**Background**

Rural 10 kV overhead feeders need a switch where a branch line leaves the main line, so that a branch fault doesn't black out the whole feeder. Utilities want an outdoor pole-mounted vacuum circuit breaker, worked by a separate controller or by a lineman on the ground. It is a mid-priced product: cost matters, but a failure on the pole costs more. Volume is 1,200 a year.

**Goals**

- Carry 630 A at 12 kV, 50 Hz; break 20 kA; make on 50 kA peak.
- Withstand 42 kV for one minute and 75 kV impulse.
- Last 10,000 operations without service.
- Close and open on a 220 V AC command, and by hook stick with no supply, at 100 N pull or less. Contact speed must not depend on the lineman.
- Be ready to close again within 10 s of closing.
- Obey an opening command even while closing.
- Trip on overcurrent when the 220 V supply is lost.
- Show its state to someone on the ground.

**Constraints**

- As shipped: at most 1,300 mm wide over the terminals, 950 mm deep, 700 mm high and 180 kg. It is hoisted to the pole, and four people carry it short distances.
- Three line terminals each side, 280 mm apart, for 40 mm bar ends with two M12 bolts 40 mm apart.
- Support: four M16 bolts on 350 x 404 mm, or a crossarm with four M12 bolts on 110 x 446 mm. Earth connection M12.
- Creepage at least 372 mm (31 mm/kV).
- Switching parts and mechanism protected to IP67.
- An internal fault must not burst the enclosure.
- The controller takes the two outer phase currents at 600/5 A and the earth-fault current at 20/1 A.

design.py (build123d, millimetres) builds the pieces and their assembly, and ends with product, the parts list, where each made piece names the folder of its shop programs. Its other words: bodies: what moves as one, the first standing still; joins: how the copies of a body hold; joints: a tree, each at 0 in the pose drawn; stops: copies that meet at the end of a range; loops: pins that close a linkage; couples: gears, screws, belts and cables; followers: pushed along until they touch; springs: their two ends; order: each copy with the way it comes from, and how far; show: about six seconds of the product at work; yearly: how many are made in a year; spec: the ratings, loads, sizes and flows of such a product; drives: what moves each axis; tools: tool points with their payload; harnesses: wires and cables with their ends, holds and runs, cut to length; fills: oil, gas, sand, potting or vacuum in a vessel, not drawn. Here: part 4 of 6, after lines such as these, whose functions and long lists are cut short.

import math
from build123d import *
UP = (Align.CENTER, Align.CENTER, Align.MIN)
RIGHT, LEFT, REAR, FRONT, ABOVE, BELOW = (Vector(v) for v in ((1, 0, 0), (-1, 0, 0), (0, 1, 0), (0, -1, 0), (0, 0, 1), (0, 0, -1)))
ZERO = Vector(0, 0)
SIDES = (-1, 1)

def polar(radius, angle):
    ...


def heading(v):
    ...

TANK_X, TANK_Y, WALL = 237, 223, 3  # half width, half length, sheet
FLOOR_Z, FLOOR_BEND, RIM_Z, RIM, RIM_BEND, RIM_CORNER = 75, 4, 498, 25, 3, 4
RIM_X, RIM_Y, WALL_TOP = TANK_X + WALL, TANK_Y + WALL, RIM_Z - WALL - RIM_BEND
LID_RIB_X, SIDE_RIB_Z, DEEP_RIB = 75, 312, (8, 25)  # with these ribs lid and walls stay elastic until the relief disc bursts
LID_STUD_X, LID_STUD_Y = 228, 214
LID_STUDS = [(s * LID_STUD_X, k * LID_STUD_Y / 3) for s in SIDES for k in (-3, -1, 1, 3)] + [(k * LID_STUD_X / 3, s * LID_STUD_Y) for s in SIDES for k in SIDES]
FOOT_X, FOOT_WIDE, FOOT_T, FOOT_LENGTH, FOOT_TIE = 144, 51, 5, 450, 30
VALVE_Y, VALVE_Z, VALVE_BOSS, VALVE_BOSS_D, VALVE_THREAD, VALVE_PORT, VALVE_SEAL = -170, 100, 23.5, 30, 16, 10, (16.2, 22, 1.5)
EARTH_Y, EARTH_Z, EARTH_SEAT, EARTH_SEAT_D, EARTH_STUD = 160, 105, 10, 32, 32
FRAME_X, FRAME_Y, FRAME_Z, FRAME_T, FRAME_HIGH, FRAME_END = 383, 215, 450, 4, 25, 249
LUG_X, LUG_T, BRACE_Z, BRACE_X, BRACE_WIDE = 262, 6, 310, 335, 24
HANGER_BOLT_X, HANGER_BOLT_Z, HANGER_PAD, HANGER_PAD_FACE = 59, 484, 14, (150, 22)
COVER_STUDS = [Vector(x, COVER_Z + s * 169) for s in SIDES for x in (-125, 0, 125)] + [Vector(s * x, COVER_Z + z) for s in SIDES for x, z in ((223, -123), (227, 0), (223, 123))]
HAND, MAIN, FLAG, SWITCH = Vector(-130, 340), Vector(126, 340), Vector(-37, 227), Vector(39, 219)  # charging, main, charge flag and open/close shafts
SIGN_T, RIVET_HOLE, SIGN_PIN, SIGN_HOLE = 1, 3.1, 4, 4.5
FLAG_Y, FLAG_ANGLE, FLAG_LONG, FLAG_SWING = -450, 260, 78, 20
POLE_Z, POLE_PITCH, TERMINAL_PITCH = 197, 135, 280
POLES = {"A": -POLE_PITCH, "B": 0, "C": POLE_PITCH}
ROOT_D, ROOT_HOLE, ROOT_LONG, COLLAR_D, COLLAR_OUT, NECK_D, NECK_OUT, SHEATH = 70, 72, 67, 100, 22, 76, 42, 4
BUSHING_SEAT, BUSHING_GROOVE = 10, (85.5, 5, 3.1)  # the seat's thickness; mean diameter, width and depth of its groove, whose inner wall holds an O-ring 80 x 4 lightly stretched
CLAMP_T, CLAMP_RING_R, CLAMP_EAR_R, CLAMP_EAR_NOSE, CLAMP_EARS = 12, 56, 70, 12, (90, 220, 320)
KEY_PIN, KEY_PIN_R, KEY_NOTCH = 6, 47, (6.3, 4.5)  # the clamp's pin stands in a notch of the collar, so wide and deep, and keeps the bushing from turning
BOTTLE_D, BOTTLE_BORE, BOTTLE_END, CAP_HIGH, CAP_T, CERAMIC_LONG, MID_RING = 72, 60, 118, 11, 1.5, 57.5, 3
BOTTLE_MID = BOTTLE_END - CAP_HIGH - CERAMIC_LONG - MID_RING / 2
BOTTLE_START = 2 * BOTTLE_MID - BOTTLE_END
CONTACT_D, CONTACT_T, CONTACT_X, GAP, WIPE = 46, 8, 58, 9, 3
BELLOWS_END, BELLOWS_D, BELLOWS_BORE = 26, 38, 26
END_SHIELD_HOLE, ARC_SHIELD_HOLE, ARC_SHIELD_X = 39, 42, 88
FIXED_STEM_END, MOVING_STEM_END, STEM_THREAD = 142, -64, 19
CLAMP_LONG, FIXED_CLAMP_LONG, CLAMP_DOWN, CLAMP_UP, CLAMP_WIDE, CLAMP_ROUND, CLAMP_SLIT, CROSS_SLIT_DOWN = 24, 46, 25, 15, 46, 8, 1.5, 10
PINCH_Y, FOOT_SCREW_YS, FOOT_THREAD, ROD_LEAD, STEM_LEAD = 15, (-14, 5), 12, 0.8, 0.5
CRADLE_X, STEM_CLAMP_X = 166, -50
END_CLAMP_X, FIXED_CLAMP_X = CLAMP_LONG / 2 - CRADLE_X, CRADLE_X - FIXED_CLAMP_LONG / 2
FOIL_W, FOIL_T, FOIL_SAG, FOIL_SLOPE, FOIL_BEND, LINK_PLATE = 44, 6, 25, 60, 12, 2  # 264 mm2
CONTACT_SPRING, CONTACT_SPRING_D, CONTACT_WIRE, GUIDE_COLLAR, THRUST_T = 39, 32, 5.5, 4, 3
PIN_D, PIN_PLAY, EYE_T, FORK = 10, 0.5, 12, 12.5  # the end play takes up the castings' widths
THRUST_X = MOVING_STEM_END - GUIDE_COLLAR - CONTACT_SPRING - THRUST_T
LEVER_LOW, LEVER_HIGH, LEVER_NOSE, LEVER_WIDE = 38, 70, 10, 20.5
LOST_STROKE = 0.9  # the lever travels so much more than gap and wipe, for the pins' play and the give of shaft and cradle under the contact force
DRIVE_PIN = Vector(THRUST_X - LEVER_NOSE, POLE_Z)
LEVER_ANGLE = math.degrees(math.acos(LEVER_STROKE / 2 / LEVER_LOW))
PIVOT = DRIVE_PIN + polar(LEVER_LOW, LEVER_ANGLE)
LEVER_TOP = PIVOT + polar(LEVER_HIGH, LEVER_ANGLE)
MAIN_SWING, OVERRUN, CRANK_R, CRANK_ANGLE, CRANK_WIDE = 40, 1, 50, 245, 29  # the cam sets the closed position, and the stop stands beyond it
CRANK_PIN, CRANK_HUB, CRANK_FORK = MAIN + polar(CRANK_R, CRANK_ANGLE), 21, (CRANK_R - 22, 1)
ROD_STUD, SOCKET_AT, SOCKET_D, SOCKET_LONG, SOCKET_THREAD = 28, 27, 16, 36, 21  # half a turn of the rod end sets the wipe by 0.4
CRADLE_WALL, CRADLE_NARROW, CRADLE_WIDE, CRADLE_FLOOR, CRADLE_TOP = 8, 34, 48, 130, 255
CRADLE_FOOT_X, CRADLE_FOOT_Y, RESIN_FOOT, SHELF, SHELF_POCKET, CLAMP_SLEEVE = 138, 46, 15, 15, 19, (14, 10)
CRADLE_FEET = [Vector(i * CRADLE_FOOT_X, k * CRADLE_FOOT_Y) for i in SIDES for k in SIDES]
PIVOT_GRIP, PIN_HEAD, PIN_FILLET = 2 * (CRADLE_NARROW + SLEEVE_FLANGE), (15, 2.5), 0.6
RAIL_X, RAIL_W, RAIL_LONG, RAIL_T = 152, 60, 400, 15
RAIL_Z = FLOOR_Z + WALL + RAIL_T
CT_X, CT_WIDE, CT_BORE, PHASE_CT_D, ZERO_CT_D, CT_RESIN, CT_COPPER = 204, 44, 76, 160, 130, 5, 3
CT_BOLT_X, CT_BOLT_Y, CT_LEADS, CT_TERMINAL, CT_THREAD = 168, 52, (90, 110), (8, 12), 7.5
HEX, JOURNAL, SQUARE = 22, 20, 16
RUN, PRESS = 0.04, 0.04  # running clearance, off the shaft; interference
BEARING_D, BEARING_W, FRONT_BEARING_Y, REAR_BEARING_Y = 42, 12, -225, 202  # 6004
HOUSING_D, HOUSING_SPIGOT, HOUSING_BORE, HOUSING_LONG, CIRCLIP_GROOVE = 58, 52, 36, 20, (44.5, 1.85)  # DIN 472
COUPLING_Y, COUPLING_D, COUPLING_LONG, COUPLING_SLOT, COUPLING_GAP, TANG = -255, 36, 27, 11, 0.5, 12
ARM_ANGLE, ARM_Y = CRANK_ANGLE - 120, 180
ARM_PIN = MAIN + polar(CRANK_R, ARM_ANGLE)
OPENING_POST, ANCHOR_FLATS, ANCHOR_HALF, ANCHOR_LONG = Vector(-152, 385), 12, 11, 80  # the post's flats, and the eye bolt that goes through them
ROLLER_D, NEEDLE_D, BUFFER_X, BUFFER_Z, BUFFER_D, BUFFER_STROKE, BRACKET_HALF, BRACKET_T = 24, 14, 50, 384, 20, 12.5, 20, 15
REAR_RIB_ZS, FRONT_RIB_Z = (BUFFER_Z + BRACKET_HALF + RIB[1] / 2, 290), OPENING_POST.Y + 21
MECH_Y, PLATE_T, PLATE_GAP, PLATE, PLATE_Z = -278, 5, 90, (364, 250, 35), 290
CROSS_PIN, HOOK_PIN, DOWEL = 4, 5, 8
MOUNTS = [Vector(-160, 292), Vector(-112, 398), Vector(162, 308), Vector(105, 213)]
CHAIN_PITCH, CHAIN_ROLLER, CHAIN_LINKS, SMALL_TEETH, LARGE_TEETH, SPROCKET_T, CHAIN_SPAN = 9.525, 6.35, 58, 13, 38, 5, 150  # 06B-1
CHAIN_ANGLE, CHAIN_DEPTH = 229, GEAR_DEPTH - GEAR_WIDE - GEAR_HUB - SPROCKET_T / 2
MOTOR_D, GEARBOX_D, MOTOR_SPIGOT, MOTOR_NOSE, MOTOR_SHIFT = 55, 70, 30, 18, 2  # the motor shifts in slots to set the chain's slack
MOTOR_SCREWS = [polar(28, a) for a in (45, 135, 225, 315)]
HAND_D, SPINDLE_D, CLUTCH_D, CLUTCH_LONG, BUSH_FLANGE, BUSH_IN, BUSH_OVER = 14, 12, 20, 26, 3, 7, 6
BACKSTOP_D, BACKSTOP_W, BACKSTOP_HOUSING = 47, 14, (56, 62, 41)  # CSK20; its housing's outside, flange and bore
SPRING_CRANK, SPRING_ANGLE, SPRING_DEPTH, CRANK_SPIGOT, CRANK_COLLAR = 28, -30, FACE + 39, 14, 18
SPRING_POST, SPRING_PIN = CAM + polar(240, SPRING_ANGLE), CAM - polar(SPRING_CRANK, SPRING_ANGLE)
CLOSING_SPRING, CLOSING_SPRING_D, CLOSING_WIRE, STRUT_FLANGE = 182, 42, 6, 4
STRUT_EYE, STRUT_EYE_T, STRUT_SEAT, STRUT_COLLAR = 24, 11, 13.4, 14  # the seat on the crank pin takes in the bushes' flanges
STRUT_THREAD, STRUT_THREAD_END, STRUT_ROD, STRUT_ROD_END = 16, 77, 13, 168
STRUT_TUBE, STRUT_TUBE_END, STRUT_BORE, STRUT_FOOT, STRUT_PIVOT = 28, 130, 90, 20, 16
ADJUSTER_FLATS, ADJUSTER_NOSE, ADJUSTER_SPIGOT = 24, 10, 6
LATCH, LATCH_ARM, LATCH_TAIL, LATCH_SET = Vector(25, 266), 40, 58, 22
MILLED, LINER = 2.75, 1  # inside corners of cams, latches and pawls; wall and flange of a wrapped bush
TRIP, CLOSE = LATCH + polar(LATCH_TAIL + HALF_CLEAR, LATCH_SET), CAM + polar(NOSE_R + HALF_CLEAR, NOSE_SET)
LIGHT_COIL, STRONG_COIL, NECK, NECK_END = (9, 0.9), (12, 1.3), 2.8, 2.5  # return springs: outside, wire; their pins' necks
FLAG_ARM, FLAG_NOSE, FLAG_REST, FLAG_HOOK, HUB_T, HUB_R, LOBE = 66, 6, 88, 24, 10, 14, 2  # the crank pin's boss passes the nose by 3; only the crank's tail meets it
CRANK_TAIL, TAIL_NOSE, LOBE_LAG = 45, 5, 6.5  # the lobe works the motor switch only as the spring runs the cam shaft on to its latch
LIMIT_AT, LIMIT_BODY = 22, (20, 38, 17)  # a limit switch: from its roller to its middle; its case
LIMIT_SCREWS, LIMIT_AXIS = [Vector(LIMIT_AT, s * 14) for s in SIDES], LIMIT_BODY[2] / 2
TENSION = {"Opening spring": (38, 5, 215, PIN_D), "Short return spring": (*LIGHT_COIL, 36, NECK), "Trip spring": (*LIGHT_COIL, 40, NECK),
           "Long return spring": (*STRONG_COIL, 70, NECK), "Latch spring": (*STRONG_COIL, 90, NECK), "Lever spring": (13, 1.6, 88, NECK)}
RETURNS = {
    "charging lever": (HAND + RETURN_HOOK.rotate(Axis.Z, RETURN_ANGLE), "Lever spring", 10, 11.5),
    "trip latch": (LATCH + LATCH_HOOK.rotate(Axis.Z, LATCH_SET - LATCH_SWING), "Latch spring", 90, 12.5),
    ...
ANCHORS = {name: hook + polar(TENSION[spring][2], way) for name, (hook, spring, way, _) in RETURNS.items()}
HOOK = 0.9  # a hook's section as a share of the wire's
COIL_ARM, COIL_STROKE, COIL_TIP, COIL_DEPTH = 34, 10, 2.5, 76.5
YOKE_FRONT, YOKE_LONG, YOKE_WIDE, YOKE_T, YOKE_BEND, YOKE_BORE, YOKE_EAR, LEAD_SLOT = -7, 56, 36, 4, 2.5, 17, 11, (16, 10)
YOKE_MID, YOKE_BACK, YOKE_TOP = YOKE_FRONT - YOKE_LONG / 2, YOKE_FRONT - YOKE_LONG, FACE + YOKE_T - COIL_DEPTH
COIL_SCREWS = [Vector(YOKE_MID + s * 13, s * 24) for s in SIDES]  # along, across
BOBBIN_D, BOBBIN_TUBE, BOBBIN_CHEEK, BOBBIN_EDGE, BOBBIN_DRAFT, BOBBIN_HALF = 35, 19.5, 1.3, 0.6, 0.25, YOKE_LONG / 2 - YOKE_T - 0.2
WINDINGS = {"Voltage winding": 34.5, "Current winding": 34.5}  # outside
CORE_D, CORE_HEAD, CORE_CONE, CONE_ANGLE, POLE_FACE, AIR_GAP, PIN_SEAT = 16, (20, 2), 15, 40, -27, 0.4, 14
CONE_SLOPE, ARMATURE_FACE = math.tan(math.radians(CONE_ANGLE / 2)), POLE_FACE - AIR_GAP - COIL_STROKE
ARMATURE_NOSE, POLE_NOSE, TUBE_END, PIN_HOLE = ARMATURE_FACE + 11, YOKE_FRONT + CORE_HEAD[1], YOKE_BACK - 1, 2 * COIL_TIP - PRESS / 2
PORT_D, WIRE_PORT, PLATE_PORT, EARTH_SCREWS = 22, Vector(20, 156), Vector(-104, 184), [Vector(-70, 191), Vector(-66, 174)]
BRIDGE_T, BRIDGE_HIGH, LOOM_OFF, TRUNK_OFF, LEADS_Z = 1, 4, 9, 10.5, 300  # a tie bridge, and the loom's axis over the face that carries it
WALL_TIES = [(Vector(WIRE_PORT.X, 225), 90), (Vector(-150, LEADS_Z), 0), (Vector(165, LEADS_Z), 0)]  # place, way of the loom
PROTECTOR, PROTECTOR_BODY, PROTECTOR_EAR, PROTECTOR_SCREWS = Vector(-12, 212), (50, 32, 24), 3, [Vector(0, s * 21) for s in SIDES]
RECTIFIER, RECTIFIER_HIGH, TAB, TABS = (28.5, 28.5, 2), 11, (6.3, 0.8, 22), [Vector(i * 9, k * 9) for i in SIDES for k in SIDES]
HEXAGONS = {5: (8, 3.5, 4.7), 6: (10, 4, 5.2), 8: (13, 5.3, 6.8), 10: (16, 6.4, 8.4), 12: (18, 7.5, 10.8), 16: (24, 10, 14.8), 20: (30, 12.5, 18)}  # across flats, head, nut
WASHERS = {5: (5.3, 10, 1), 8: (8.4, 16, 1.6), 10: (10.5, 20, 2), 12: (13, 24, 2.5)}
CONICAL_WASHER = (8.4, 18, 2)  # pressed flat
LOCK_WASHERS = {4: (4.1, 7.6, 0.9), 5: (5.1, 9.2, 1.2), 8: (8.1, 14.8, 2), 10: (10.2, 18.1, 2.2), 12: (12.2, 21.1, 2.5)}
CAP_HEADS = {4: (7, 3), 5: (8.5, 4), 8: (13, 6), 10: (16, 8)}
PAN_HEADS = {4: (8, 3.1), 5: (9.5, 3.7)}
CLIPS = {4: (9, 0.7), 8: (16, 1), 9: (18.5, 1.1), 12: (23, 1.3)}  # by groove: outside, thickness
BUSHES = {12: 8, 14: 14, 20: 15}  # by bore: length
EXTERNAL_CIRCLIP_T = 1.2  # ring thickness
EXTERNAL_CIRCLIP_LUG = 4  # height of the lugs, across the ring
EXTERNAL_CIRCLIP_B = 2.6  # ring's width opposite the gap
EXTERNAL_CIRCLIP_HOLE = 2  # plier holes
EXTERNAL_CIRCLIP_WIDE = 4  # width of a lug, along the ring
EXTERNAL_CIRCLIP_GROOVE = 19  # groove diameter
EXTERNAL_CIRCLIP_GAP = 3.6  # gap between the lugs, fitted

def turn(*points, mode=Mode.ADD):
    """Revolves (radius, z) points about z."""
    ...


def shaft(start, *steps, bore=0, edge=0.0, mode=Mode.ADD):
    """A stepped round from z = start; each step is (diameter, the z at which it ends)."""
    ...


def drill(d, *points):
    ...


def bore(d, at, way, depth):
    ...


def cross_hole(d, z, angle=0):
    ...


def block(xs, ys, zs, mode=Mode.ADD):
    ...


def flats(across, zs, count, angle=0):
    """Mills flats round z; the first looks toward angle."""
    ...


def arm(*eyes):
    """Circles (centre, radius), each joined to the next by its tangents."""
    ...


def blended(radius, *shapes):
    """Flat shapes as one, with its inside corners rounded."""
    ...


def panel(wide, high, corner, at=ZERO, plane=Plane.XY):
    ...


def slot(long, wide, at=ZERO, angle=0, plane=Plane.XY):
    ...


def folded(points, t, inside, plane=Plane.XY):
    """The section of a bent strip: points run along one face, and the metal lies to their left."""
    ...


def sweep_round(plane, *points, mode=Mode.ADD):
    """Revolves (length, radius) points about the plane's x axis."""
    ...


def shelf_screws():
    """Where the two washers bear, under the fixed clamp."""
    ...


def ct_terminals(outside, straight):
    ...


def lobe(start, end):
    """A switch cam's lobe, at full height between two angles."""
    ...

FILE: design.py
def make_flag_lever():
    with BuildPart() as part:
        extrude(blended(5, slot(0, 2 * HUB_R), arm((ZERO, FLAG_NOSE), (polar(FLAG_ARM, FLAG_REST), FLAG_NOSE))), HUB_T)
        extrude(lobe(270 - FLAG_SWING - 20, 270 - FLAG_SWING - LOBE_LAG), HUB_T, dir=ABOVE)
        drill(SPINDLE_D)
        drill(HOOK_PIN, polar(FLAG_HOOK, FLAG_REST))
        cross_hole(CROSS_PIN, HUB_T / 2)
    return part.part


def make_auxiliary_cam():
    with BuildPart() as part:
        Cylinder(HUB_R, HUB_T, align=UP)
        for a in (90, 270):
            extrude(lobe(a + MAIN_SWING - 10, a + MAIN_SWING + 10), HUB_T, dir=ABOVE)
        drill(SPINDLE_D)
        cross_hole(CROSS_PIN, HUB_T / 2)
    return part.part


# ==== Solenoids, built along z with the front plate toward +y

def make_coil_yoke():
    """Its legs reach through a window of the front plate, on which its ears lie."""
    low, seat = -BOBBIN_D / 2, Plane.ZX.offset(YOKE_TOP - YOKE_T)
    with BuildPart() as part:
        extrude(folded([(low, YOKE_BACK), (YOKE_TOP, YOKE_BACK), (YOKE_TOP, YOKE_FRONT), (low, YOKE_FRONT)], YOKE_T, YOKE_BEND, Plane.YZ), YOKE_WIDE / 2, both=True)
        fillet(part.edges().filter_by(Axis.Z).group_by(Axis.Y)[0], 6)
        for p in COIL_SCREWS:
            extrude(slot(2 * YOKE_EAR, YOKE_EAR, p - Vector(0, math.copysign(YOKE_EAR / 2, p.Y)), 90, seat), YOKE_T)
            bore(4.5, (p.Y, 0, p.X), REAR, YOKE_TOP)
        drill(YOKE_BORE - PRESS)
        extrude(slot(*LEAD_SLOT, Vector(YOKE_MID, 0), plane=seat), YOKE_T, mode=Mode.SUBTRACT)
    return part.part


def winding_room(radius):
    """Between the bobbin's drafted cheeks, from its tube out to a radius."""
    tube, root = BOBBIN_TUBE / 2, BOBBIN_HALF - BOBBIN_CHEEK - BOBBIN_DRAFT
    rim = root + BOBBIN_DRAFT * (radius - tube) / (BOBBIN_D / 2 - tube)
    return [(radius, -rim), (tube, -root, 0.5), (tube, root, 0.5), (radius, rim)]


def make_coil_bobbin():
    r, waist = BOBBIN_D / 2, YOKE_BORE / 2 + 0.05
    cheek = [(r, BOBBIN_HALF - BOBBIN_EDGE), (r - BOBBIN_EDGE, BOBBIN_HALF), (waist + BOBBIN_DRAFT, BOBBIN_HALF)]  # its chamfer clears the yoke's bend
    with BuildPart() as part:
        turn((waist, 0), *[(x, -z) for x, z in cheek[::-1]], *winding_room(r), *cheek)
    return part.part


def coil_winding(name):
    with BuildPart() as part:
        turn(*winding_room(WINDINGS[name] / 2))
    return part.part


def make_voltage_winding():  # 426 ohms behind a rectifier; the stroke starts with 41 N, and at 65% of 220 V with 24 N, where tripping takes 16 N
    return coil_winding("Voltage winding")


def make_current_winding():  # 1.6 ohms behind a rectifier; the stroke starts with 24 N at 5 A, which is 600 A in the line; level and delay are set in the controller
    return coil_winding("Current winding")


def make_pole_piece():
    hole, seat, body, head = COIL_TIP + 0.1, YOKE_BORE / 2, (CORE_D - RUN) / 2, CORE_HEAD[0] / 2
    step = YOKE_FRONT - YOKE_T - 1
    with BuildPart() as part:
        turn((hole, POLE_FACE + (CORE_CONE / 2 - hole) / CONE_SLOPE), (CORE_CONE / 2, POLE_FACE), (body, POLE_FACE), (body, step - 1), (seat, step), (seat, YOKE_FRONT),
             (head, YOKE_FRONT), (head, POLE_NOSE - 0.4), (head - 0.4, POLE_NOSE), (hole, POLE_NOSE))
    return part.part


def make_guide_tube():
    with BuildPart() as part:
        shaft(TUBE_END, (CORE_HEAD[0], YOKE_BACK), (YOKE_BORE, POLE_FACE + 10), bore=CORE_D)
    return part.part


def make_armature():
    """Its head lands on the brass collar of the guide tube just before the cones meet, so that it can't stick."""
    body, head, tail = CORE_D / 2 - 0.05, CORE_HEAD[0] / 2, TUBE_END - COIL_STROKE
    end = tail - CORE_HEAD[1]
    with BuildPart() as part:
        turn((0, end), (head - 0.4, end), (head, end + 0.4), (head, tail), (body, tail), (body, ARMATURE_FACE + (CORE_CONE / 2 - body) / CONE_SLOPE),
             (CORE_CONE / 2 - (ARMATURE_NOSE - ARMATURE_FACE) * CONE_SLOPE, ARMATURE_NOSE), (0, ARMATURE_NOSE))
        bore(PIN_HOLE, (0, 0, ARMATURE_NOSE), BELOW, PIN_SEAT + 1)
    return part.part


def make_push_pin():
    d, groove = 2 * COIL_TIP, POLE_NOSE + CLIPS[4][1]
    with BuildPart() as part:
        shaft(ARMATURE_NOSE - PIN_SEAT, (d, POLE_NOSE - 0.05), (4, groove), (d, COIL_TIP))
        fillet(part.edges().group_by(Axis.Z)[-1], COIL_TIP - 0.1)
    return part.part


# ==== Bought units and standard parts

def make_motor_case():
    with BuildPart() as part:
        shaft(-MOTOR_NOSE, (MOTOR_SPIGOT, 0), (GEARBOX_D, 55), (MOTOR_D, 130), edge=1)
        bore(HAND_D + 0.1, ZERO, BELOW, MOTOR_NOSE)
        for p in MOTOR_SCREWS:
            bore(5, p, ABOVE, 12)
    return part.part


def make_motor_shaft():
    back = CHAIN_DEPTH - SPROCKET_T / 2
    with BuildPart() as part:
        shaft(back - 4, (HAND_D, back - 1.35), (12, back), (HAND_D, back + CLUTCH_LONG), (18, -MOTOR_NOSE - 0.2), (HAND_D, -0.2), edge=0.5)
    return part.part


def make_roller_clutch():
    with BuildPart() as part:
        shaft(0, (CLUTCH_D + 0.03, CLUTCH_LONG), bore=HAND_D, edge=0.5)
    return part.part


def make_rectifier():
    with BuildPart() as part:
        extrude(panel(*RECTIFIER), RECTIFIER_HIGH)
        with Locations(*TABS):
            Box(*TAB, align=UP)
        drill(5.2)
    return part.part


def make_ct_protector():
    with BuildPart() as part:
        extrude(panel(*PROTECTOR_BODY[:2], 2), PROTECTOR_BODY[2])
        extrude(arm(*[(p, 6) for p in PROTECTOR_SCREWS]), PROTECTOR_EAR)
        drill(4.5, *PROTECTOR_SCREWS)
    return part.part


def make_limit_switch():
    with BuildPart() as part:
        extrude(panel(*LIMIT_BODY[:2], 1.5, Vector(LIMIT_AT, 0)), LIMIT_BODY[2])
        bore(7.1, (LIMIT_AT - LIMIT_BODY[0] / 2, 0, LIMIT_AXIS), RIGHT, 8)
        drill(4.3, *LIMIT_SCREWS)
    return part.part


def make_limit_switch_plunger():
    with BuildPart() as part:
        with Locations((4, 0, LIMIT_AXIS)):
            Cylinder(4, 4)
        sweep_round(Plane.XY.offset(LIMIT_AXIS), (5, 3.5), (17, 3.5))
    return part.part

def make_bearing_inner():
    with BuildPart() as part:
        shaft(0, (27, BEARING_W), bore=JOURNAL)
    return part.part


def make_bearing_outer():
    with BuildPart() as part:
        shaft(0, (BEARING_D, BEARING_W), bore=27.6, edge=0.3)
    return part.part


def make_backstop_inner():
    with BuildPart() as part:
        shaft(0, (29, BACKSTOP_W), bore=JOURNAL)
    return part.part


def make_backstop_outer():
    with BuildPart() as part:
        shaft(0, (BACKSTOP_D, BACKSTOP_W), bore=29.2, edge=0.3)
    return part.part


def make_external_circlip_ring():
    inner = EXTERNAL_CIRCLIP_GROOVE / 2  # it sits on the groove's floor
    across = EXTERNAL_CIRCLIP_GAP / 2 + EXTERNAL_CIRCLIP_WIDE / 2  # from the middle to a plier hole
    with BuildPart() as ring:
        with BuildSketch() as flat:
            with Locations((0, 0.2 * EXTERNAL_CIRCLIP_B)):
                Circle(inner + 0.8 * EXTERNAL_CIRCLIP_B)  # off centre: the ring thins towards its lugs
            with Locations((-across, -0.6 * inner), (across, -0.6 * inner)):
                Rectangle(EXTERNAL_CIRCLIP_WIDE, inner + EXTERNAL_CIRCLIP_LUG, align=(Align.CENTER, Align.MAX))
            Circle(inner + EXTERNAL_CIRCLIP_LUG, mode=Mode.INTERSECT)
            Circle(inner, mode=Mode.SUBTRACT)
            Rectangle(EXTERNAL_CIRCLIP_GAP, inner + 2 * EXTERNAL_CIRCLIP_LUG, align=(Align.CENTER, Align.MAX), mode=Mode.SUBTRACT)
            fillet(flat.vertices(), 0.15 * EXTERNAL_CIRCLIP_B)
            down = math.sqrt((inner + EXTERNAL_CIRCLIP_LUG - EXTERNAL_CIRCLIP_HOLE) ** 2 - across**2)
            with Locations((-across, -down), (across, -down)):
                Circle(EXTERNAL_CIRCLIP_HOLE / 2, mode=Mode.SUBTRACT)  # for the pliers
        extrude(amount=EXTERNAL_CIRCLIP_T)
    return ring.part


def make_bore_circlip():
    with BuildPart() as part:
        shaft(0, (CIRCLIP_GROOVE[0], CIRCLIP_GROOVE[1] - 0.1), bore=36.3)
        block((-4, 4), (-30, 0), (0, 2), Mode.SUBTRACT)
    return part.part


def make_bush(d):
    with BuildPart() as part:
        shaft(BUSH_FLANGE - BUSHES[d], (d + BUSH_OVER + 0.03, 0), (d + 2 * BUSH_OVER, BUSH_FLANGE), bore=d, edge=0.4)
    return part.part


def make_wrapped_bush(d, long, flange=0):
    with BuildPart() as part:
        shaft(-long, (d + 2 * LINER + PRESS, 0), *[(flange, LINER)] * bool(flange), bore=d, edge=0.3)
        chamfer(part.edges().filter_by(GeomType.CIRCLE).group_by(SortBy.RADIUS)[0], 0.3)
    return part.part


def hexagon(across, high):
    corner, edge = across / math.sqrt(3), 0.062 * across
    turn((0, 0), (across / 2, 0), (corner, edge), (corner, high - edge), (across / 2, high), (0, high))
    flats(across + 0.01, (0, high), 6, 90)


def make_bolt(d, long):
    with BuildPart() as part:
        hexagon(*HEXAGONS[d][:2])
        turn((0, -long), (d / 2 - 0.6, -long), (d / 2, 0.6 - long), (d / 2, 0), (0, 0))
    return part.part


def make_nut(d, thin=False):
    with BuildPart() as part:
        hexagon(HEXAGONS[d][0], d / 2 if thin else HEXAGONS[d][2])
        drill(d)
    return part.part


def make_lock_nut(d):
    across = HEXAGONS[d][0]
    with BuildPart() as part:
        hexagon(across, 0.8 * d)
        turn((0, 0.8 * d), (across / 2, 0.8 * d), (across / 2 - 1.5, d), (0, d))
        drill(d)
    return part.part


def make_dome_nut(d):
    r = 0.475 * HEXAGONS[d][0]
    with BuildPart() as part:
        hexagon(HEXAGONS[d][0], 0.8 * d)
        turn((0, 0.8 * d), (r, 0.8 * d), (r, 2 * d, r - 0.3), (0, 2 * d))
        bore(d, ZERO, ABOVE, 1.2 * d)
    return part.part


def make_cap_screw(d, long):
    head, key = CAP_HEADS[d]
    with BuildPart() as part:
        shaft(-long, (d, 0), (head, d), edge=0.5)
        with BuildSketch(Plane.XY.offset(d)):
            RegularPolygon(key / 2, 6, major_radius=False)
        extrude(amount=-0.55 * d, mode=Mode.SUBTRACT)
    return part.part


def make_pan_screw(d, long):
    head, high = PAN_HEADS[d]
    with BuildPart() as part:
        turn((0, -long), (d / 2, -long), (d / 2, 0), (head / 2, 0), (head / 2, high, 0.55 * high), (0, high))
        with Locations((0, 0, high)):
            Box(d, 0.9, high, mode=Mode.SUBTRACT)
            Box(0.9, d, high, mode=Mode.SUBTRACT)
    return part.part


def make_button_screw():
    with BuildPart() as part:
        turn((0, -16), (3.4, -16), (4, -15.4), (4, 0), (7, 0), (7, 0.7), (5.5, 3.2, 4), (2.9, 4.4), (0, 4.4))
        with BuildSketch(Plane.XY.offset(4.4)):
            RegularPolygon(2.5, 6, major_radius=False)
        extrude(amount=-2.6, mode=Mode.SUBTRACT)
    return part.part


def make_set_screw():
    with BuildPart() as part:
        shaft(-10, (6, 0), edge=0.6)
        with BuildSketch():
            RegularPolygon(1.5, 6, major_radius=False)
        extrude(amount=-3.9, mode=Mode.SUBTRACT)
    return part.part


def make_washer(hole, outside, t):
    with BuildPart() as part:
        shaft(0, (outside, t), bore=hole)
    return part.part


def make_spring_washer(d):
    hole, outside, t = LOCK_WASHERS[d]
    with BuildPart() as part:
        shaft(0, (outside, t), bore=hole)
        with Locations((outside / 2, 0, t / 2)):
            Box(outside, t / 3, 3 * t, rotation=(20, 0, 0), mode=Mode.SUBTRACT)
    return part.part


def make_weld_stud(d, long):
    foot = min(d + 1.5, 9) / 2
    with BuildPart() as part:
        turn((0, 0), (foot, 0), (foot, 1), (d / 2, 1), (d / 2, long - 0.6), (d / 2 - 0.6, long), (0, long))
    return part.part


def make_rivet(d, grip):
    r, high = 0.875 * d, 0.6 * d
    with BuildPart() as part:
        turn((0, -grip - high), (r, -grip - high, 0.95 * high), (r, -grip), (d / 2, -grip), (d / 2, 0), (r, 0), (r, high, 0.95 * high), (0, high))
    return part.part


def make_sign_pin():
    """It is stud-welded to the cover, which so needs no hole, and its end is spun over the sign, which swells it to fill the hole."""
    r, head = SIGN_HOLE / 2 - 0.05, 0.8 * SIGN_PIN
    with BuildPart() as part:
        turn((0, 0), (r, 0), (r, SIGN_T), (head, SIGN_T), (head, SIGN_T + 2, 1.9), (0, SIGN_T + 2))
    return part.part


def make_clip(groove):
    outside, t = CLIPS[groove]
    with BuildPart() as part:
        shaft(0, (outside, t), bore=groove)
        block((0, outside), (-0.43 * groove, 0.43 * groove), (0, t), Mode.SUBTRACT)
    return part.part


def make_dowel(d, long):
    with BuildPart() as part:
        shaft(0, (d, long), edge=0.6)
    return part.part


def make_hook_pin(long):
    """A grooved pin with a neck for a spring's hook, which lies at z = 0."""
    with BuildPart() as part:
        shaft(-NECK_END, (HOOK_PIN, -0.8), (NECK, 0.8), (HOOK_PIN, long - NECK_END), edge=0.4)
    return part.part


def make_grommet(sheet):
    with BuildPart() as part:
        shaft(-sheet - 2, (PORT_D + 3, -sheet), (PORT_D, 0), (PORT_D + 5, 2), bore=PORT_D - 6, edge=0.8)
    return part.part


def make_lead_grommet():
    long, wide = LEAD_SLOT
    with BuildPart() as part:
        for over, z, t in ((2, -YOKE_T, -0.8), (0, 0, -YOKE_T), (3, 0, 1.2)):
            extrude(slot(long + over, wide + over, plane=Plane.XY.offset(z)), t)
        extrude(slot(long - 2, wide - 2), 2 * YOKE_T, both=True, mode=Mode.SUBTRACT)
        fillet(part.edges().group_by(Axis.Z)[-1], 0.8)
    return part.part


def make_o_ring(d, cord=2):
    with BuildPart() as part:
        Torus((d + cord) / 2, cord / 2)
    return part.part


# ==== Places, bodies, joins and steps of assembly; screws and nuts that have no spring washer or lock nut are set with thread locker

PLACES, BODIES, JOINS, SPRINGS, JOINTS = {}, {"frame": []}, [], [], []
STOPS, LOOPS, FOLLOWERS, DRIVES, CT_ENDS, COIL_ENDS = [], [], [], [], [], []
LIFT = 420  # from the floor rails to above the tank's rim
CONICAL = ("Conical washer M8", CONICAL_WASHER[2])


def fit(name, place, body="frame", **joins):
    """Adds a copy of a piece to a body, with its joins to earlier copies, and gives the copy's name."""
    PLACES.setdefault(name, []).append(place)
    copy = f"{name}-{len(PLACES[name])}"
    BODIES.setdefault(body, []).append(copy)
    for kind, others in joins.items():
        JOINS.extend([copy, other, kind] for other in ([others] if isinstance(others, str) else others))
    return copy


def copies(name, piece):
    return [place * piece for place in PLACES[name]]


def seat(at, way, across=None):
    return Location(Plane(at, x_dir=across, z_dir=way))


def spot(p, y):
    return Vector(p.X, y, p.Y)


def front(p, y, angle=0, way=FRONT):
    """At (x, z) = p, with z toward the viewer, turned anticlockwise by angle."""
    return seat(spot(p, y), way, spot(polar(1, angle), 0))


def mech(p, depth, angle=0, way=FRONT):
    return front(p, MECH_Y - depth, angle, way)


def deep(p, depth):
    return spot(p, MECH_Y - depth)


def outward(place):
    return Plane(place).z_dir


def put(what, way=None, travel=40, **more):
    step = {"put": [what] if isinstance(what, str) else list(what), **more}
    return step if way is None else {**step, "from": way, "travel": travel}


def group(name, steps, way=None, travel=40, **more):
    return [{"group": name, "steps": steps}, put("@" + name, way, travel, **more)]


def stacked(places, *layers, body="frame", path=None, travel=40):
    """Washers, nuts and screws on parallel axes; each layer is (piece, thickness)."""
    steps, z = [], 0
    for name, t in layers:
        row = [fit(name, at * Pos(0, 0, z), body) for at in places]
        steps.append(put(row, path=path) if path else put(row, outward(places[0]), travel))
        z += t
    return steps


def washer(d):
    return f"Washer M{d}", WASHERS[d][2]


def lock_washer(d):
    return f"Spring washer M{d}", LOCK_WASHERS[d][2]


def nut(d):
    return f"Nut M{d}", HEXAGONS[d][2]


def clipped(groove, place, on, body="frame"):
    return put(fit(f"E-clip {groove}", place, body, snap=on), -Plane(place).x_dir, 14)


def pinned(name, grip, p, y, body, clip_from=90):
    """A headed pin about the plane y, put in from the rear, and its E-clip."""
    pin = fit(name, front(p, y + grip / 2), body)
    return [put(pin, REAR, grip + 5), clipped(8, front(p, y - grip / 2 - PIN_PLAY, clip_from + 180), pin, body)]


def riveted(name, places, sheets, body="frame"):
    return put([fit(name, at, body, stake=sheets) for at in places], outward(places[0]), 30)


def hinge(name, on, at, span=None, **more):
    """A joint, named like the body that it moves; clockwise from the front counts up."""
    JOINTS.append({"name": name, "type": "hinge", "on": on, "moves": name, "at": at, "axis": REAR, **({"range": span} if span else {}), **more})


def slide(name, on, at, axis, stroke, **more):
    JOINTS.append({"name": name, "type": "slide", "on": on, "moves": name, "at": at, "axis": axis, "range": [0, stroke], **more})


def stop(joint, at, *between):
    STOPS.append({"joint": joint, "at": at, "between": between})


def follow(joint, toward, *between):
    FOLLOWERS.append({"joint": joint, "between": between, "toward": toward})


def bushing_face(s, y, out):
    """On a bushing's axis, so far outside the wall; the middle seat and clamp stand on their heads."""
    return seat((s * (TANK_X + out), y, POLE_Z), RIGHT * s, REAR * (s if y else -s))


def clamp_studs(s, y, out):
    return [bushing_face(s, y, out) * Pos(polar(CLAMP_EAR_R, a)) for a in CLAMP_EARS]


def weld_tank():
    feet = [fit("Foot", Rot(0, 0, a) * Pos(FOOT_X, 0, 0)) for a in (0, 180)]
    ties = [fit("Foot tie", Pos(0, s * (FOOT_LENGTH / 2 - 12), FLOOR_Z - FOOT_TIE), weld=feet) for s in SIDES]
    shell = fit("Tank shell", Location(), weld=feet)
    rails = [fit("Floor rail", Rot(0, 0, a) * Pos(RAIL_X, 0, FLOOR_Z + WALL), weld=shell) for a in (0, 180)]
    fore, aft = fit("Front wall", front(ZERO, WALL - TANK_Y), weld=shell), fit("Rear wall", front(ZERO, TANK_Y), weld=shell)
    steps = [put(feet), put(ties, ABOVE), put(shell, ABOVE), put(rails, ABOVE, 430)]
    steps += [put(fit("Side rib", seat((s * (TANK_X - WALL), 0, SIDE_RIB_Z), LEFT * s, REAR), weld=shell), path=[LEFT * s * 10, ABOVE * 200]) for s in SIDES]
    steps += group("front wall", [
        put(fore), put(fit("Front bearing housing", front(MAIN, -TANK_Y), weld=fore), FRONT),
        put([fit("Weld stud M8x20", front(p, -TANK_Y), weld=fore) for p in COVER_STUDS], FRONT),
        put([fit("Mechanism post", front(p, -TANK_Y), weld=fore) for p in MOUNTS], FRONT),
        put([fit("Tie bridge", front(p, WALL - TANK_Y, way, REAR), weld=fore) for p, way in WALL_TIES], REAR),
        put(fit("Wall rib", front(Vector(0, FRONT_RIB_Z), WALL - TANK_Y, way=REAR), weld=fore), REAR),
        put(fit("Opening spring post", front(OPENING_POST, WALL - TANK_Y, heading(ARM_PIN - OPENING_POST), REAR), weld=fore), REAR)], FRONT, 60)
    steps += group("rear wall", [
        put(aft), put(fit("Rear bearing housing", front(MAIN, TANK_Y - WALL), weld=aft), FRONT),
        put(fit("Buffer bracket", seat((BUFFER_X, ARM_Y, BUFFER_Z), RIGHT, REAR), weld=aft), FRONT),
        put([fit("Wall rib", front(Vector(0, z), TANK_Y - WALL), weld=to) for z, to in zip(REAR_RIB_ZS, ([aft, "Buffer bracket-1"], aft))], FRONT)], REAR, 70)
    sides = [fit("Side rim", Rot(0, 0, a) * Pos(0, -RIM_X, RIM_Z) * Rot(0, 180, 0), weld=shell) for a in (-90, 90)]
    ends = [fit("End rim", Rot(0, 0, a) * Pos(0, -RIM_Y, RIM_Z) * Rot(0, 180, 0), weld=[wall, *sides]) for a, wall in ((0, fore), (180, aft))]

    def rims_under(x, y):
        return [rim for rim, under in ((sides[x > 0], abs(x) == LID_STUD_X), (ends[y > 0], abs(y) == LID_STUD_Y)) if under]

    steps += [put(sides, ABOVE), put(ends, ABOVE), put([fit("Weld stud M8x30", Pos(x, y, RIM_Z), weld=rims_under(x, y)) for x, y in LID_STUDS], ABOVE)]
    for s, rim in zip(SIDES, ends):
        lugs = [(z, k * (y - LUG_T / 2) + LUG_T / 2) for k in SIDES for z, y in ((FRAME_Z, FRAME_Y - FRAME_T), (BRACE_Z, FRAME_Y))]
        seats = {y: fit("Bushing seat", bushing_face(s, y, 0), weld=shell) for y in POLES.values()}
        steps += [put(fit("Hanger pad", front(Vector(0, HANGER_BOLT_Z), s * RIM_Y, way=REAR * s), weld=rim), REAR * s),
                  put([fit("Frame lug", front(Vector(s * LUG_X, z), y, 90 - 90 * s), weld=shell) for z, y in lugs], RIGHT * s), put(seats.values(), RIGHT * s),
                  put([fit("Weld stud M8x40", at, weld=plate) for y, plate in seats.items() for at in clamp_studs(s, y, BUSHING_SEAT)], RIGHT * s)]
    return steps + [put(fit("Valve boss", seat((-TANK_X, VALVE_Y, VALVE_Z), LEFT), weld=shell), LEFT),
                    put(fit("Earth stud", seat((TANK_X, EARTH_Y, EARTH_Z), RIGHT), weld=shell), RIGHT),
                    put(fit("Tie bridge", seat((TANK_X - WALL, 0, LEADS_Z), LEFT, REAR), weld=shell), LEFT)]


def fit_transformers():
    steps = [put(fit(f"Grommet {WALL}", front(WIRE_PORT, -TANK_Y), snap="Front wall-1"), FRONT)]
    for name, s, y, reach in (("Earth fault CT", -1, 0, POLE_PITCH), ("Phase CT", 1, POLES["A"], 0), ("Phase CT", 1, POLES["C"], 0)):
        place = seat((s * CT_X, y, POLE_Z), LEFT * s, FRONT * s)
        core = fit(name + " core", place)
        winding = fit(name + " winding", place, glue=core)
        posts = [place * Location(at) for at in ct_terminals(ZERO_CT_D if reach else PHASE_CT_D, 2 * reach)]
        ends = [fit("Secondary terminal", at, solder=winding) for at in posts]
        casting = fit(name + " casting", place, overmould=[core, winding, *ends])
        steps += group(casting.lower(), [put(core), put(winding, in_place="wound"), put(ends, ABOVE), put(casting, ABOVE)], path=[(0, 0, 5), (-s * CT_X, -y, 0), (0, 0, LIFT)])
        steps += stacked([Pos(s * CT_BOLT_X, y + foot + k * CT_BOLT_Y, RAIL_Z + RESIN_FOOT) for foot in sorted({-reach, reach}) for k in SIDES],
                         washer(8), lock_washer(8), ("Cap screw M8x30", 0), path=[ABOVE * 40, LEFT * s * 50, ABOVE * LIFT])
        for end, at in zip(ends, posts):
            top = Plane(at).offset(CT_TERMINAL[1])
            steps += stacked([Location(top)], ("Pan screw M4x6", 0))
            CT_ENDS.append({"on": end, "by": "ring M4", "at": top.origin, "out": (RIGHT.cross(top.z_dir) + RIGHT * s * 0.5).normalized(), "row": top.z_dir})
    return steps


def fit_pole(phase):
    y, stem, thrust, lever, rod = POLES[phase], *(f"{part} {phase}" for part in ("contact", "wipe", "pole lever", "rod"))

    def axis(x, way=RIGHT, across=ABOVE):
        return seat((x, y, POLE_Z), way, across)

    moving = fit("Moving stem", axis(0), stem)
    tip = fit("Contact", axis(CONTACT_X - GAP - CONTACT_T), stem, braze=moving)
    hood = fit("Bellows shield", axis(BELLOWS_END + 1, LEFT), stem, braze=moving)
    cap = fit("Moving end cap", axis(BOTTLE_START))
    bellows = fit("Bellows", axis(BOTTLE_START + CAP_T), braze=cap)
    first = fit("Ceramic envelope", axis(BOTTLE_START + CAP_HIGH), braze=cap)
    ring = fit("Shield ring", axis(BOTTLE_MID - MID_RING / 2), braze=first)
    shield = fit("Arc shield", axis(ARC_SHIELD_X, LEFT), braze=ring)
    second = fit("Ceramic envelope", axis(BOTTLE_MID + MID_RING / 2), braze=ring)
    end = fit("Fixed end cap", axis(BOTTLE_END, LEFT), braze=second)
    fixed = fit("Fixed stem", axis(0), braze=end)
    anvil = fit("Fixed contact", axis(CONTACT_X + CONTACT_T, LEFT), braze=fixed)
    screens = [fit("End shield", axis(x, way), braze=on) for x, way, on in ((BOTTLE_START + CAP_T, RIGHT, cap), (BOTTLE_END - CAP_T, LEFT, end))]
    getter = fit("Getter", axis(BOTTLE_END - CAP_T, LEFT), weld=end)  # spot welds
    SPRINGS.append({"copy": bellows, "from": ["frame", (BOTTLE_START + CAP_T, y, POLE_Z)], "to": [stem, (BELLOWS_END, y, POLE_Z)]})
    steps = group(f"interrupter {phase}", [
        put(cap), put(bellows, RIGHT), put(screens[0], RIGHT, 50), *group(f"moving contact {phase}", [put(moving), put(tip, RIGHT), put(hood, LEFT, 100)], RIGHT, 100), put(first, RIGHT, 70),
        *group(f"fixed half {phase}", [put(end), put(getter, LEFT), put(screens[1], LEFT), put(fixed, LEFT), put(second, LEFT, 50), put(ring, LEFT), put(shield, LEFT, 50), put(anvil, LEFT, 55)], RIGHT, 60)])

    guide = fit("Spring guide", axis(0), stem)
    spring = fit("Contact spring", axis(THRUST_X + THRUST_T), stem)
    disc = fit("Thrust washer", axis(THRUST_X), thrust)
    rocker = fit("Pole lever", front(PIVOT, y, LEVER_ANGLE), lever)
    liner = fit("Wrapped bush 10", front(PIVOT, y - 10), lever, press=rocker)
    holder, terminal = fit("Stem clamp", Pos(STEM_CLAMP_X, y, POLE_Z), stem, clamp=moving), fit("Stem clamp", Pos(END_CLAMP_X, y, POLE_Z))
    socket = fit("Fixed clamp", Pos(FIXED_CLAMP_X, y, POLE_Z), clamp=fixed)
    foils, cradle = fit("Flexible link", Pos(0, y, POLE_Z - CLAMP_DOWN)), fit("Pole cradle", Pos(0, y, 0))
    under, (p, q) = POLE_Z - CLAMP_DOWN - FOIL_T, shelf_screws()
    steps += [put(fit("Guide bush", axis(BOTTLE_START), press=cap), LEFT, 70), put(holder, LEFT), put(socket, RIGHT),
              *stacked([Pos(STEM_CLAMP_X, y + PINCH_Y, POLE_Z + CLAMP_UP)], CONICAL, ("Cap screw M8x30", 0), body=stem),
              *stacked([Pos(FIXED_CLAMP_X - CLAMP_LONG / 2, y + PINCH_Y, POLE_Z + CLAMP_UP)], CONICAL, ("Cap screw M8x30", 0)),
              put(guide, LEFT), put(spring, LEFT, 70), put(disc, LEFT), *group(lever, [put(rocker), put(liner, FRONT)], ABOVE),
              *pinned("Short pin", LEVER_WIDE, DRIVE_PIN, y, lever, 180)]
    drive_pin = steps[-2]["put"][0]
    steps += [put(foils, BELOW), put([fit("Link plate", Pos(x, y, under - LINK_PLATE), body) for x, body in ((STEM_CLAMP_X, stem), (END_CLAMP_X, "frame"))], BELOW),
              *stacked([seat((STEM_CLAMP_X, y + v, under - LINK_PLATE), BELOW) for v in FOOT_SCREW_YS], CONICAL, ("Cap screw M8x20", 0), body=stem),
              # The link's other clamp hangs on its bushing's rod alone, so that the pole doesn't tie the tank's walls together
              put(terminal, ABOVE), *stacked([seat((END_CLAMP_X, y + v, under - LINK_PLATE), BELOW) for v in FOOT_SCREW_YS], CONICAL, ("Cap screw M8x20", 0)),
              put(cradle, BELOW, 130), *stacked([seat(at + Vector(0, y, SHELF), BELOW) for at in (p, q)], ("Clamp sleeve", SHELF), CONICAL, ("Cap screw M8x25", 0), travel=70),
              put(fit("Pocket plug", seat((p + q) / 2 + Vector(0, y, -CONICAL[1]), BELOW, q - p), press=cradle), BELOW, 60),
              *[put(fit("Pivot spacer", front(PIVOT, y + s * CRADLE_NARROW, way=FRONT * s)), REAR * s) for s in SIDES],
              *pinned("Pivot pin", PIVOT_GRIP, PIVOT, y, "frame")]

    way = spot(CRANK_PIN - LEVER_TOP, 0).normalized()
    low, high = (seat(spot(p, y), way * s, way.cross(REAR)) for p, s in ((LEVER_TOP, 1), (CRANK_PIN, -1)))
    inserts = [fit("Rod eye", low, rod), fit("Rod socket", high, rod)]
    adjuster = [put(fit("Rod end", high, rod)), put(fit("Thin nut M10", high * Pos(0, 0, SOCKET_AT) * Rot(180, 0, 0), rod), -way)]
    steps += [*group(f"push rod {phase}", [put(inserts), put(fit("Insulating rod", low, rod, overmould=inserts), ABOVE), *group(f"rod end {phase}", adjuster, way)], ABOVE),
              *pinned("Short pin", LEVER_WIDE, LEVER_TOP, y, lever),
              put(fit("Shaft crank", front(MAIN, y, CRANK_ANGLE), "main shaft"), RIGHT), *pinned("Long pin", CRANK_WIDE, CRANK_PIN, y, "main shaft")]

    SPRINGS.append({"copy": spring, "from": [thrust, (THRUST_X + THRUST_T, y, POLE_Z)], "to": [stem, (MOVING_STEM_END - GUIDE_COLLAR, y, POLE_Z)]})
    SPRINGS.append({"copy": foils, "from": ["frame", (END_CLAMP_X, y, under)], "to": [stem, (STEM_CLAMP_X, y, under)]})  # soft foils that bend without springing back
    hinge(lever, "frame", spot(PIVOT, y))
    hinge(rod, "main shaft", spot(CRANK_PIN, y))
    LOOPS.append({"between": [rod, lever], "at": spot(LEVER_TOP, y), "axis": REAR})
    slide(stem, "frame", (BOTTLE_START + 10, y, POLE_Z), RIGHT, GAP)
    slide(thrust, stem, (THRUST_X, y, POLE_Z), RIGHT, WIPE + LOST_STROKE + 1)
    follow(stem, 1, guide, drive_pin)
    follow(thrust, -1, disc, rocker)
    stop(stem, GAP, tip, anvil)
    feet = stacked([Pos(p + Vector(0, y, RAIL_Z + RESIN_FOOT)) for p in CRADLE_FEET], washer(8), lock_washer(8), ("Cap screw M8x30", 0), path=[ABOVE * 40, RIGHT * 5, ABOVE * LIFT])
    return group(f"pole {phase}", steps, path=[(0, -y / 2, 5), (0, 0, LIFT)]) + feet, {-1: terminal, 1: socket}


def fit_bushing(phase, s, socket):
    y, kind = POLES[phase], "Angled" if POLES[phase] else "Straight"
    place = seat((s * TANK_X, y, POLE_Z), BELOW if s * y > 0 else ABOVE, RIGHT * s)
    rod = fit(kind + " conductor", place)
    JOINS.append([socket, rod, "clamp"])
    core = fit(kind + " bushing", place, overmould=rod)
    sheds = fit(kind + " sheds", place, overmould=[core, rod])
    horseshoe = fit("Bushing clamp", bushing_face(s, y, COLLAR_OUT))
    key = fit("Key pin", bushing_face(s, y, COLLAR_OUT + CLAMP_T) * seat((0, KEY_PIN_R, 0), BELOW), press=horseshoe)
    keyed = group(horseshoe.lower(), [put(horseshoe), put(key, LEFT * s)], ABOVE if y else BELOW, 100)
    steps = [put(fit("O-ring 80x4", bushing_face(s, y, BUSHING_SEAT - BUSHING_GROOVE[2] / 2)), RIGHT * s, 50)]
    steps += group(core.lower(), [put(rod), put(core, ABOVE), put(sheds, in_place="poured"), *keyed], RIGHT * s, 110)
    steps += stacked(clamp_studs(s, y, COLLAR_OUT + CLAMP_T), washer(8), lock_washer(8), nut(8), travel=30)
    pinch = END_CLAMP_X if s < 0 else FIXED_CLAMP_X + CLAMP_LONG / 2
    return steps + stacked([Pos(pinch, y + PINCH_Y, POLE_Z + CLAMP_UP)], CONICAL, ("Cap screw M8x30", 0), path=[ABOVE * 95, REAR * 20, ABOVE * LIFT])


def fit_main_circuit():
    poles = {phase: fit_pole(phase) for phase in "ACB"}
    return [step for steps, _ in poles.values() for step in steps] + [step for phase in "BAC" for s in SIDES for step in fit_bushing(phase, s, poles[phase][1][s])]


def build_roller(place, body):
    roller = fit("Roller", place, body)
    return roller, group(roller.lower(), [put(roller), put(fit("Needle bush", place, body, press=roller), FRONT)], ABOVE)


def fit_main_shaft():
    body = "main shaft"
    spindle = fit("Main shaft", front(MAIN, 0, CRANK_ANGLE), body)
    # The outer rings are a push fit in their housings
    aft, fore = ([fit("Bearing inner ring", front(MAIN, y), body, press=on), fit("Bearing outer ring", front(MAIN, y), press=housing)]
                 for y, housing, on in ((REAR_BEARING_Y + BEARING_W, "Rear bearing housing-1", []), (FRONT_BEARING_Y, "Front bearing housing-1", spindle)))
    roller, roller_steps = build_roller(front(ARM_PIN, ARM_Y), body)
    nose = ARM_PIN.X - ROLLER_D / 2 - 11  # the open stop leaves 1 of the stroke
    case = fit("Buffer body", seat((nose, ARM_Y, BUFFER_Z), RIGHT))
    piston = fit("Buffer rod", seat((nose + 1 - BUFFER_STROKE, ARM_Y, BUFFER_Z), RIGHT), "buffer")
    slide("buffer", "frame", (nose, ARM_Y, BUFFER_Z), RIGHT, BUFFER_STROKE - 1)
    follow("buffer", 1, piston, roller)
    steps = [put(aft, FRONT, 20), put([case, piston], LEFT), put(fit("Thin nut M20", seat((BUFFER_X, ARM_Y, BUFFER_Z), LEFT)), LEFT, 65)]
    for s, extra in ((-1, []), (1, roller_steps)):
        arm_steps = [put(fit("Shaft crank", front(MAIN, s * ARM_Y, ARM_ANGLE), body)), *extra, *pinned("Long pin", CRANK_WIDE, ARM_PIN, s * ARM_Y, body)]
        steps += group("buffer arm" if extra else "spring arm", arm_steps, ABOVE, 190)
    # The front bearing is pressed on at the bench, with the shaft's rear end on the anvil
    clips = front(MAIN, FRONT_BEARING_Y - BEARING_W)
    steps += group("shaft and bearing", [put(spindle), put(fore, FRONT), put(fit("Shaft circlip", clips, body, snap=spindle), FRONT)], FRONT, 470)
    steps.append(put(fit("Bore circlip", clips, snap="Front bearing housing-1"), FRONT))
    for angle, ys in ((CRANK_ANGLE, POLES.values()), (ARM_ANGLE, (-ARM_Y, ARM_Y))):
        way = spot(polar(-1, angle), 0)
        steps.append(put([fit("Set screw M6x10", seat(spot(MAIN, y) + way * (HEX / 2 + 10), way), body) for y in ys], path=[way * 14, RIGHT * 30, ABOVE * 200]))
    return steps + [*fit_opening_spring(), put(fit("Coupling", front(MAIN, COUPLING_Y, CRANK_ANGLE), body), FRONT)]


def hooked(name, start, end, y, side=None):
    """A tension spring between two pins, each given as (body, place); it comes along the pins, or from a side."""
    _, wire, _, pin = TENSION[name]
    a, b = spot(start[1], y), spot(end[1], y)
    way = (b - a).normalized()
    over = way * (pin / 2 + HOOK * wire)
    spring = fit(name, seat(a - over, way, way.cross(REAR)), start[0])
    SPRINGS.append({"copy": spring, "from": [start[0], a - over], "to": [end[0], b + over]})
    return put(spring, FRONT if y < MECH_Y else REAR, 10) if side is None else put(spring, side, 60)


def fit_opening_spring():
    """It is hooked on slack and then drawn up by its eye bolt, which trims the opening speed."""
    _, wire, span, pin = TENSION["Opening spring"]
    post, way, over = spot(OPENING_POST, -ARM_Y), spot(ARM_PIN - OPENING_POST, 0).normalized(), pin / 2 + HOOK * wire
    end, tip = (spot(ARM_PIN, -ARM_Y) + way * z for z in (-span - over, over))
    anchor, coils = fit("Spring anchor", seat(end + way, -way, REAR)), fit("Opening spring", seat(end, way, way.cross(REAR)))
    SPRINGS.append({"copy": coils, "from": ["frame", end], "to": ["main shaft", tip]})
    lock, outer = (seat(post + way * s * ANCHOR_FLATS / 2, way * s) for s in (1, -1))
    return [*group("spring anchor", [put(anchor), put(fit("Thin nut M10", lock), -way, ANCHOR_LONG)], way, ANCHOR_LONG), put(coils, ABOVE),
            *stacked([outer], nut(10), path=[-way * 50, ABOVE * 30, RIGHT * 40, ABOVE * 200])]


def fit_closing_spring():
    """The strut goes on with its adjuster run back and the spring slack. Screwed forward, the adjuster gives the preload and trims the closing speed."""
    pin, post = deep(SPRING_PIN, SPRING_DEPTH), deep(SPRING_POST, SPRING_DEPTH)
    way, body = (post - pin).normalized(), "strut rod"
    foot = post - way * STRUT_FOOT
    place = seat(foot - way * CLOSING_SPRING, way, way.cross(REAR))
    rod, tube = fit("Strut rod", seat(pin, way, way.cross(REAR)), body), fit("Strut tube", seat(post, -way, way.cross(REAR)), "strut tube")
    liners = [put(fit("Wrapped bush 12", mech(SPRING_PIN, SPRING_DEPTH + s * STRUT_EYE_T / 2, way=FRONT * s), body, press=rod), FRONT * s) for s in SIDES]
    lock = fit("Thin nut M16", place * Pos(0, 0, -STRUT_FLANGE - ADJUSTER_NOSE - STRUT_THREAD / 2), body)
    adjuster, coils = fit("Spring adjuster", place, body), fit("Closing spring", place, "strut tube")
    SPRINGS.append({"copy": coils, "from": [body, place.position], "to": ["strut tube", foot]})
    hinge("strut tube", "frame", post)
    JOINTS.append({"name": body, "type": "slide", "on": "strut tube", "moves": body, "at": pin + way * (STRUT_ROD_END - 15), "axis": way})
    LOOPS.append({"between": [body, "cam shaft"], "at": pin, "axis": REAR})
    return [*group("strut", [put(rod), *liners, *[put(piece, way, 240) for piece in (lock, adjuster, coils, tube)]], FRONT),
            clipped(9, mech(SPRING_PIN, SPRING_DEPTH + STRUT_SEAT / 2), "Crank pin-1", "cam shaft"),
            clipped(12, mech(SPRING_POST, SPRING_DEPTH + FORK / 2, SPRING_ANGLE + 180), "Closing spring post-1")]


def hook_pin(spring, long, way, into, body="frame", anchor=False):
    """The pin on which a return spring hooks; way leads from its neck to the piece that holds it."""
    hook, _, _, depth = RETURNS[spring]
    return put(fit(f"Hook pin 5x{long}", mech(ANCHORS[spring] if anchor else hook, depth, way=way), body, press=into), -way, 20)


def return_spring(name, body, on="frame", side=None):
    hook, spring, _, depth = RETURNS[name]
    return hooked(spring, (on, ANCHORS[name]), (body, hook), MECH_Y - depth, side)


def cross_pinned(p, depth, angle, body, *through, d=CROSS_PIN):
    way = spot(polar(1, angle), 0)
    return put(fit(f"Spring pin {d}x24", seat(deep(p, depth) - way * 12, way), body, press=through), way, 26)


def bushed(plate, depth, way, *seats):
    return put([fit(f"Flanged bush {d}", mech(p, depth, way=way), press=plate) for d, p in seats], way)


def lined(plate, depth, way):
    return put([fit("Wrapped bush 12", mech(p, depth, way=way), press=plate) for p in (LATCH, TRIP, CLOSE)], way)
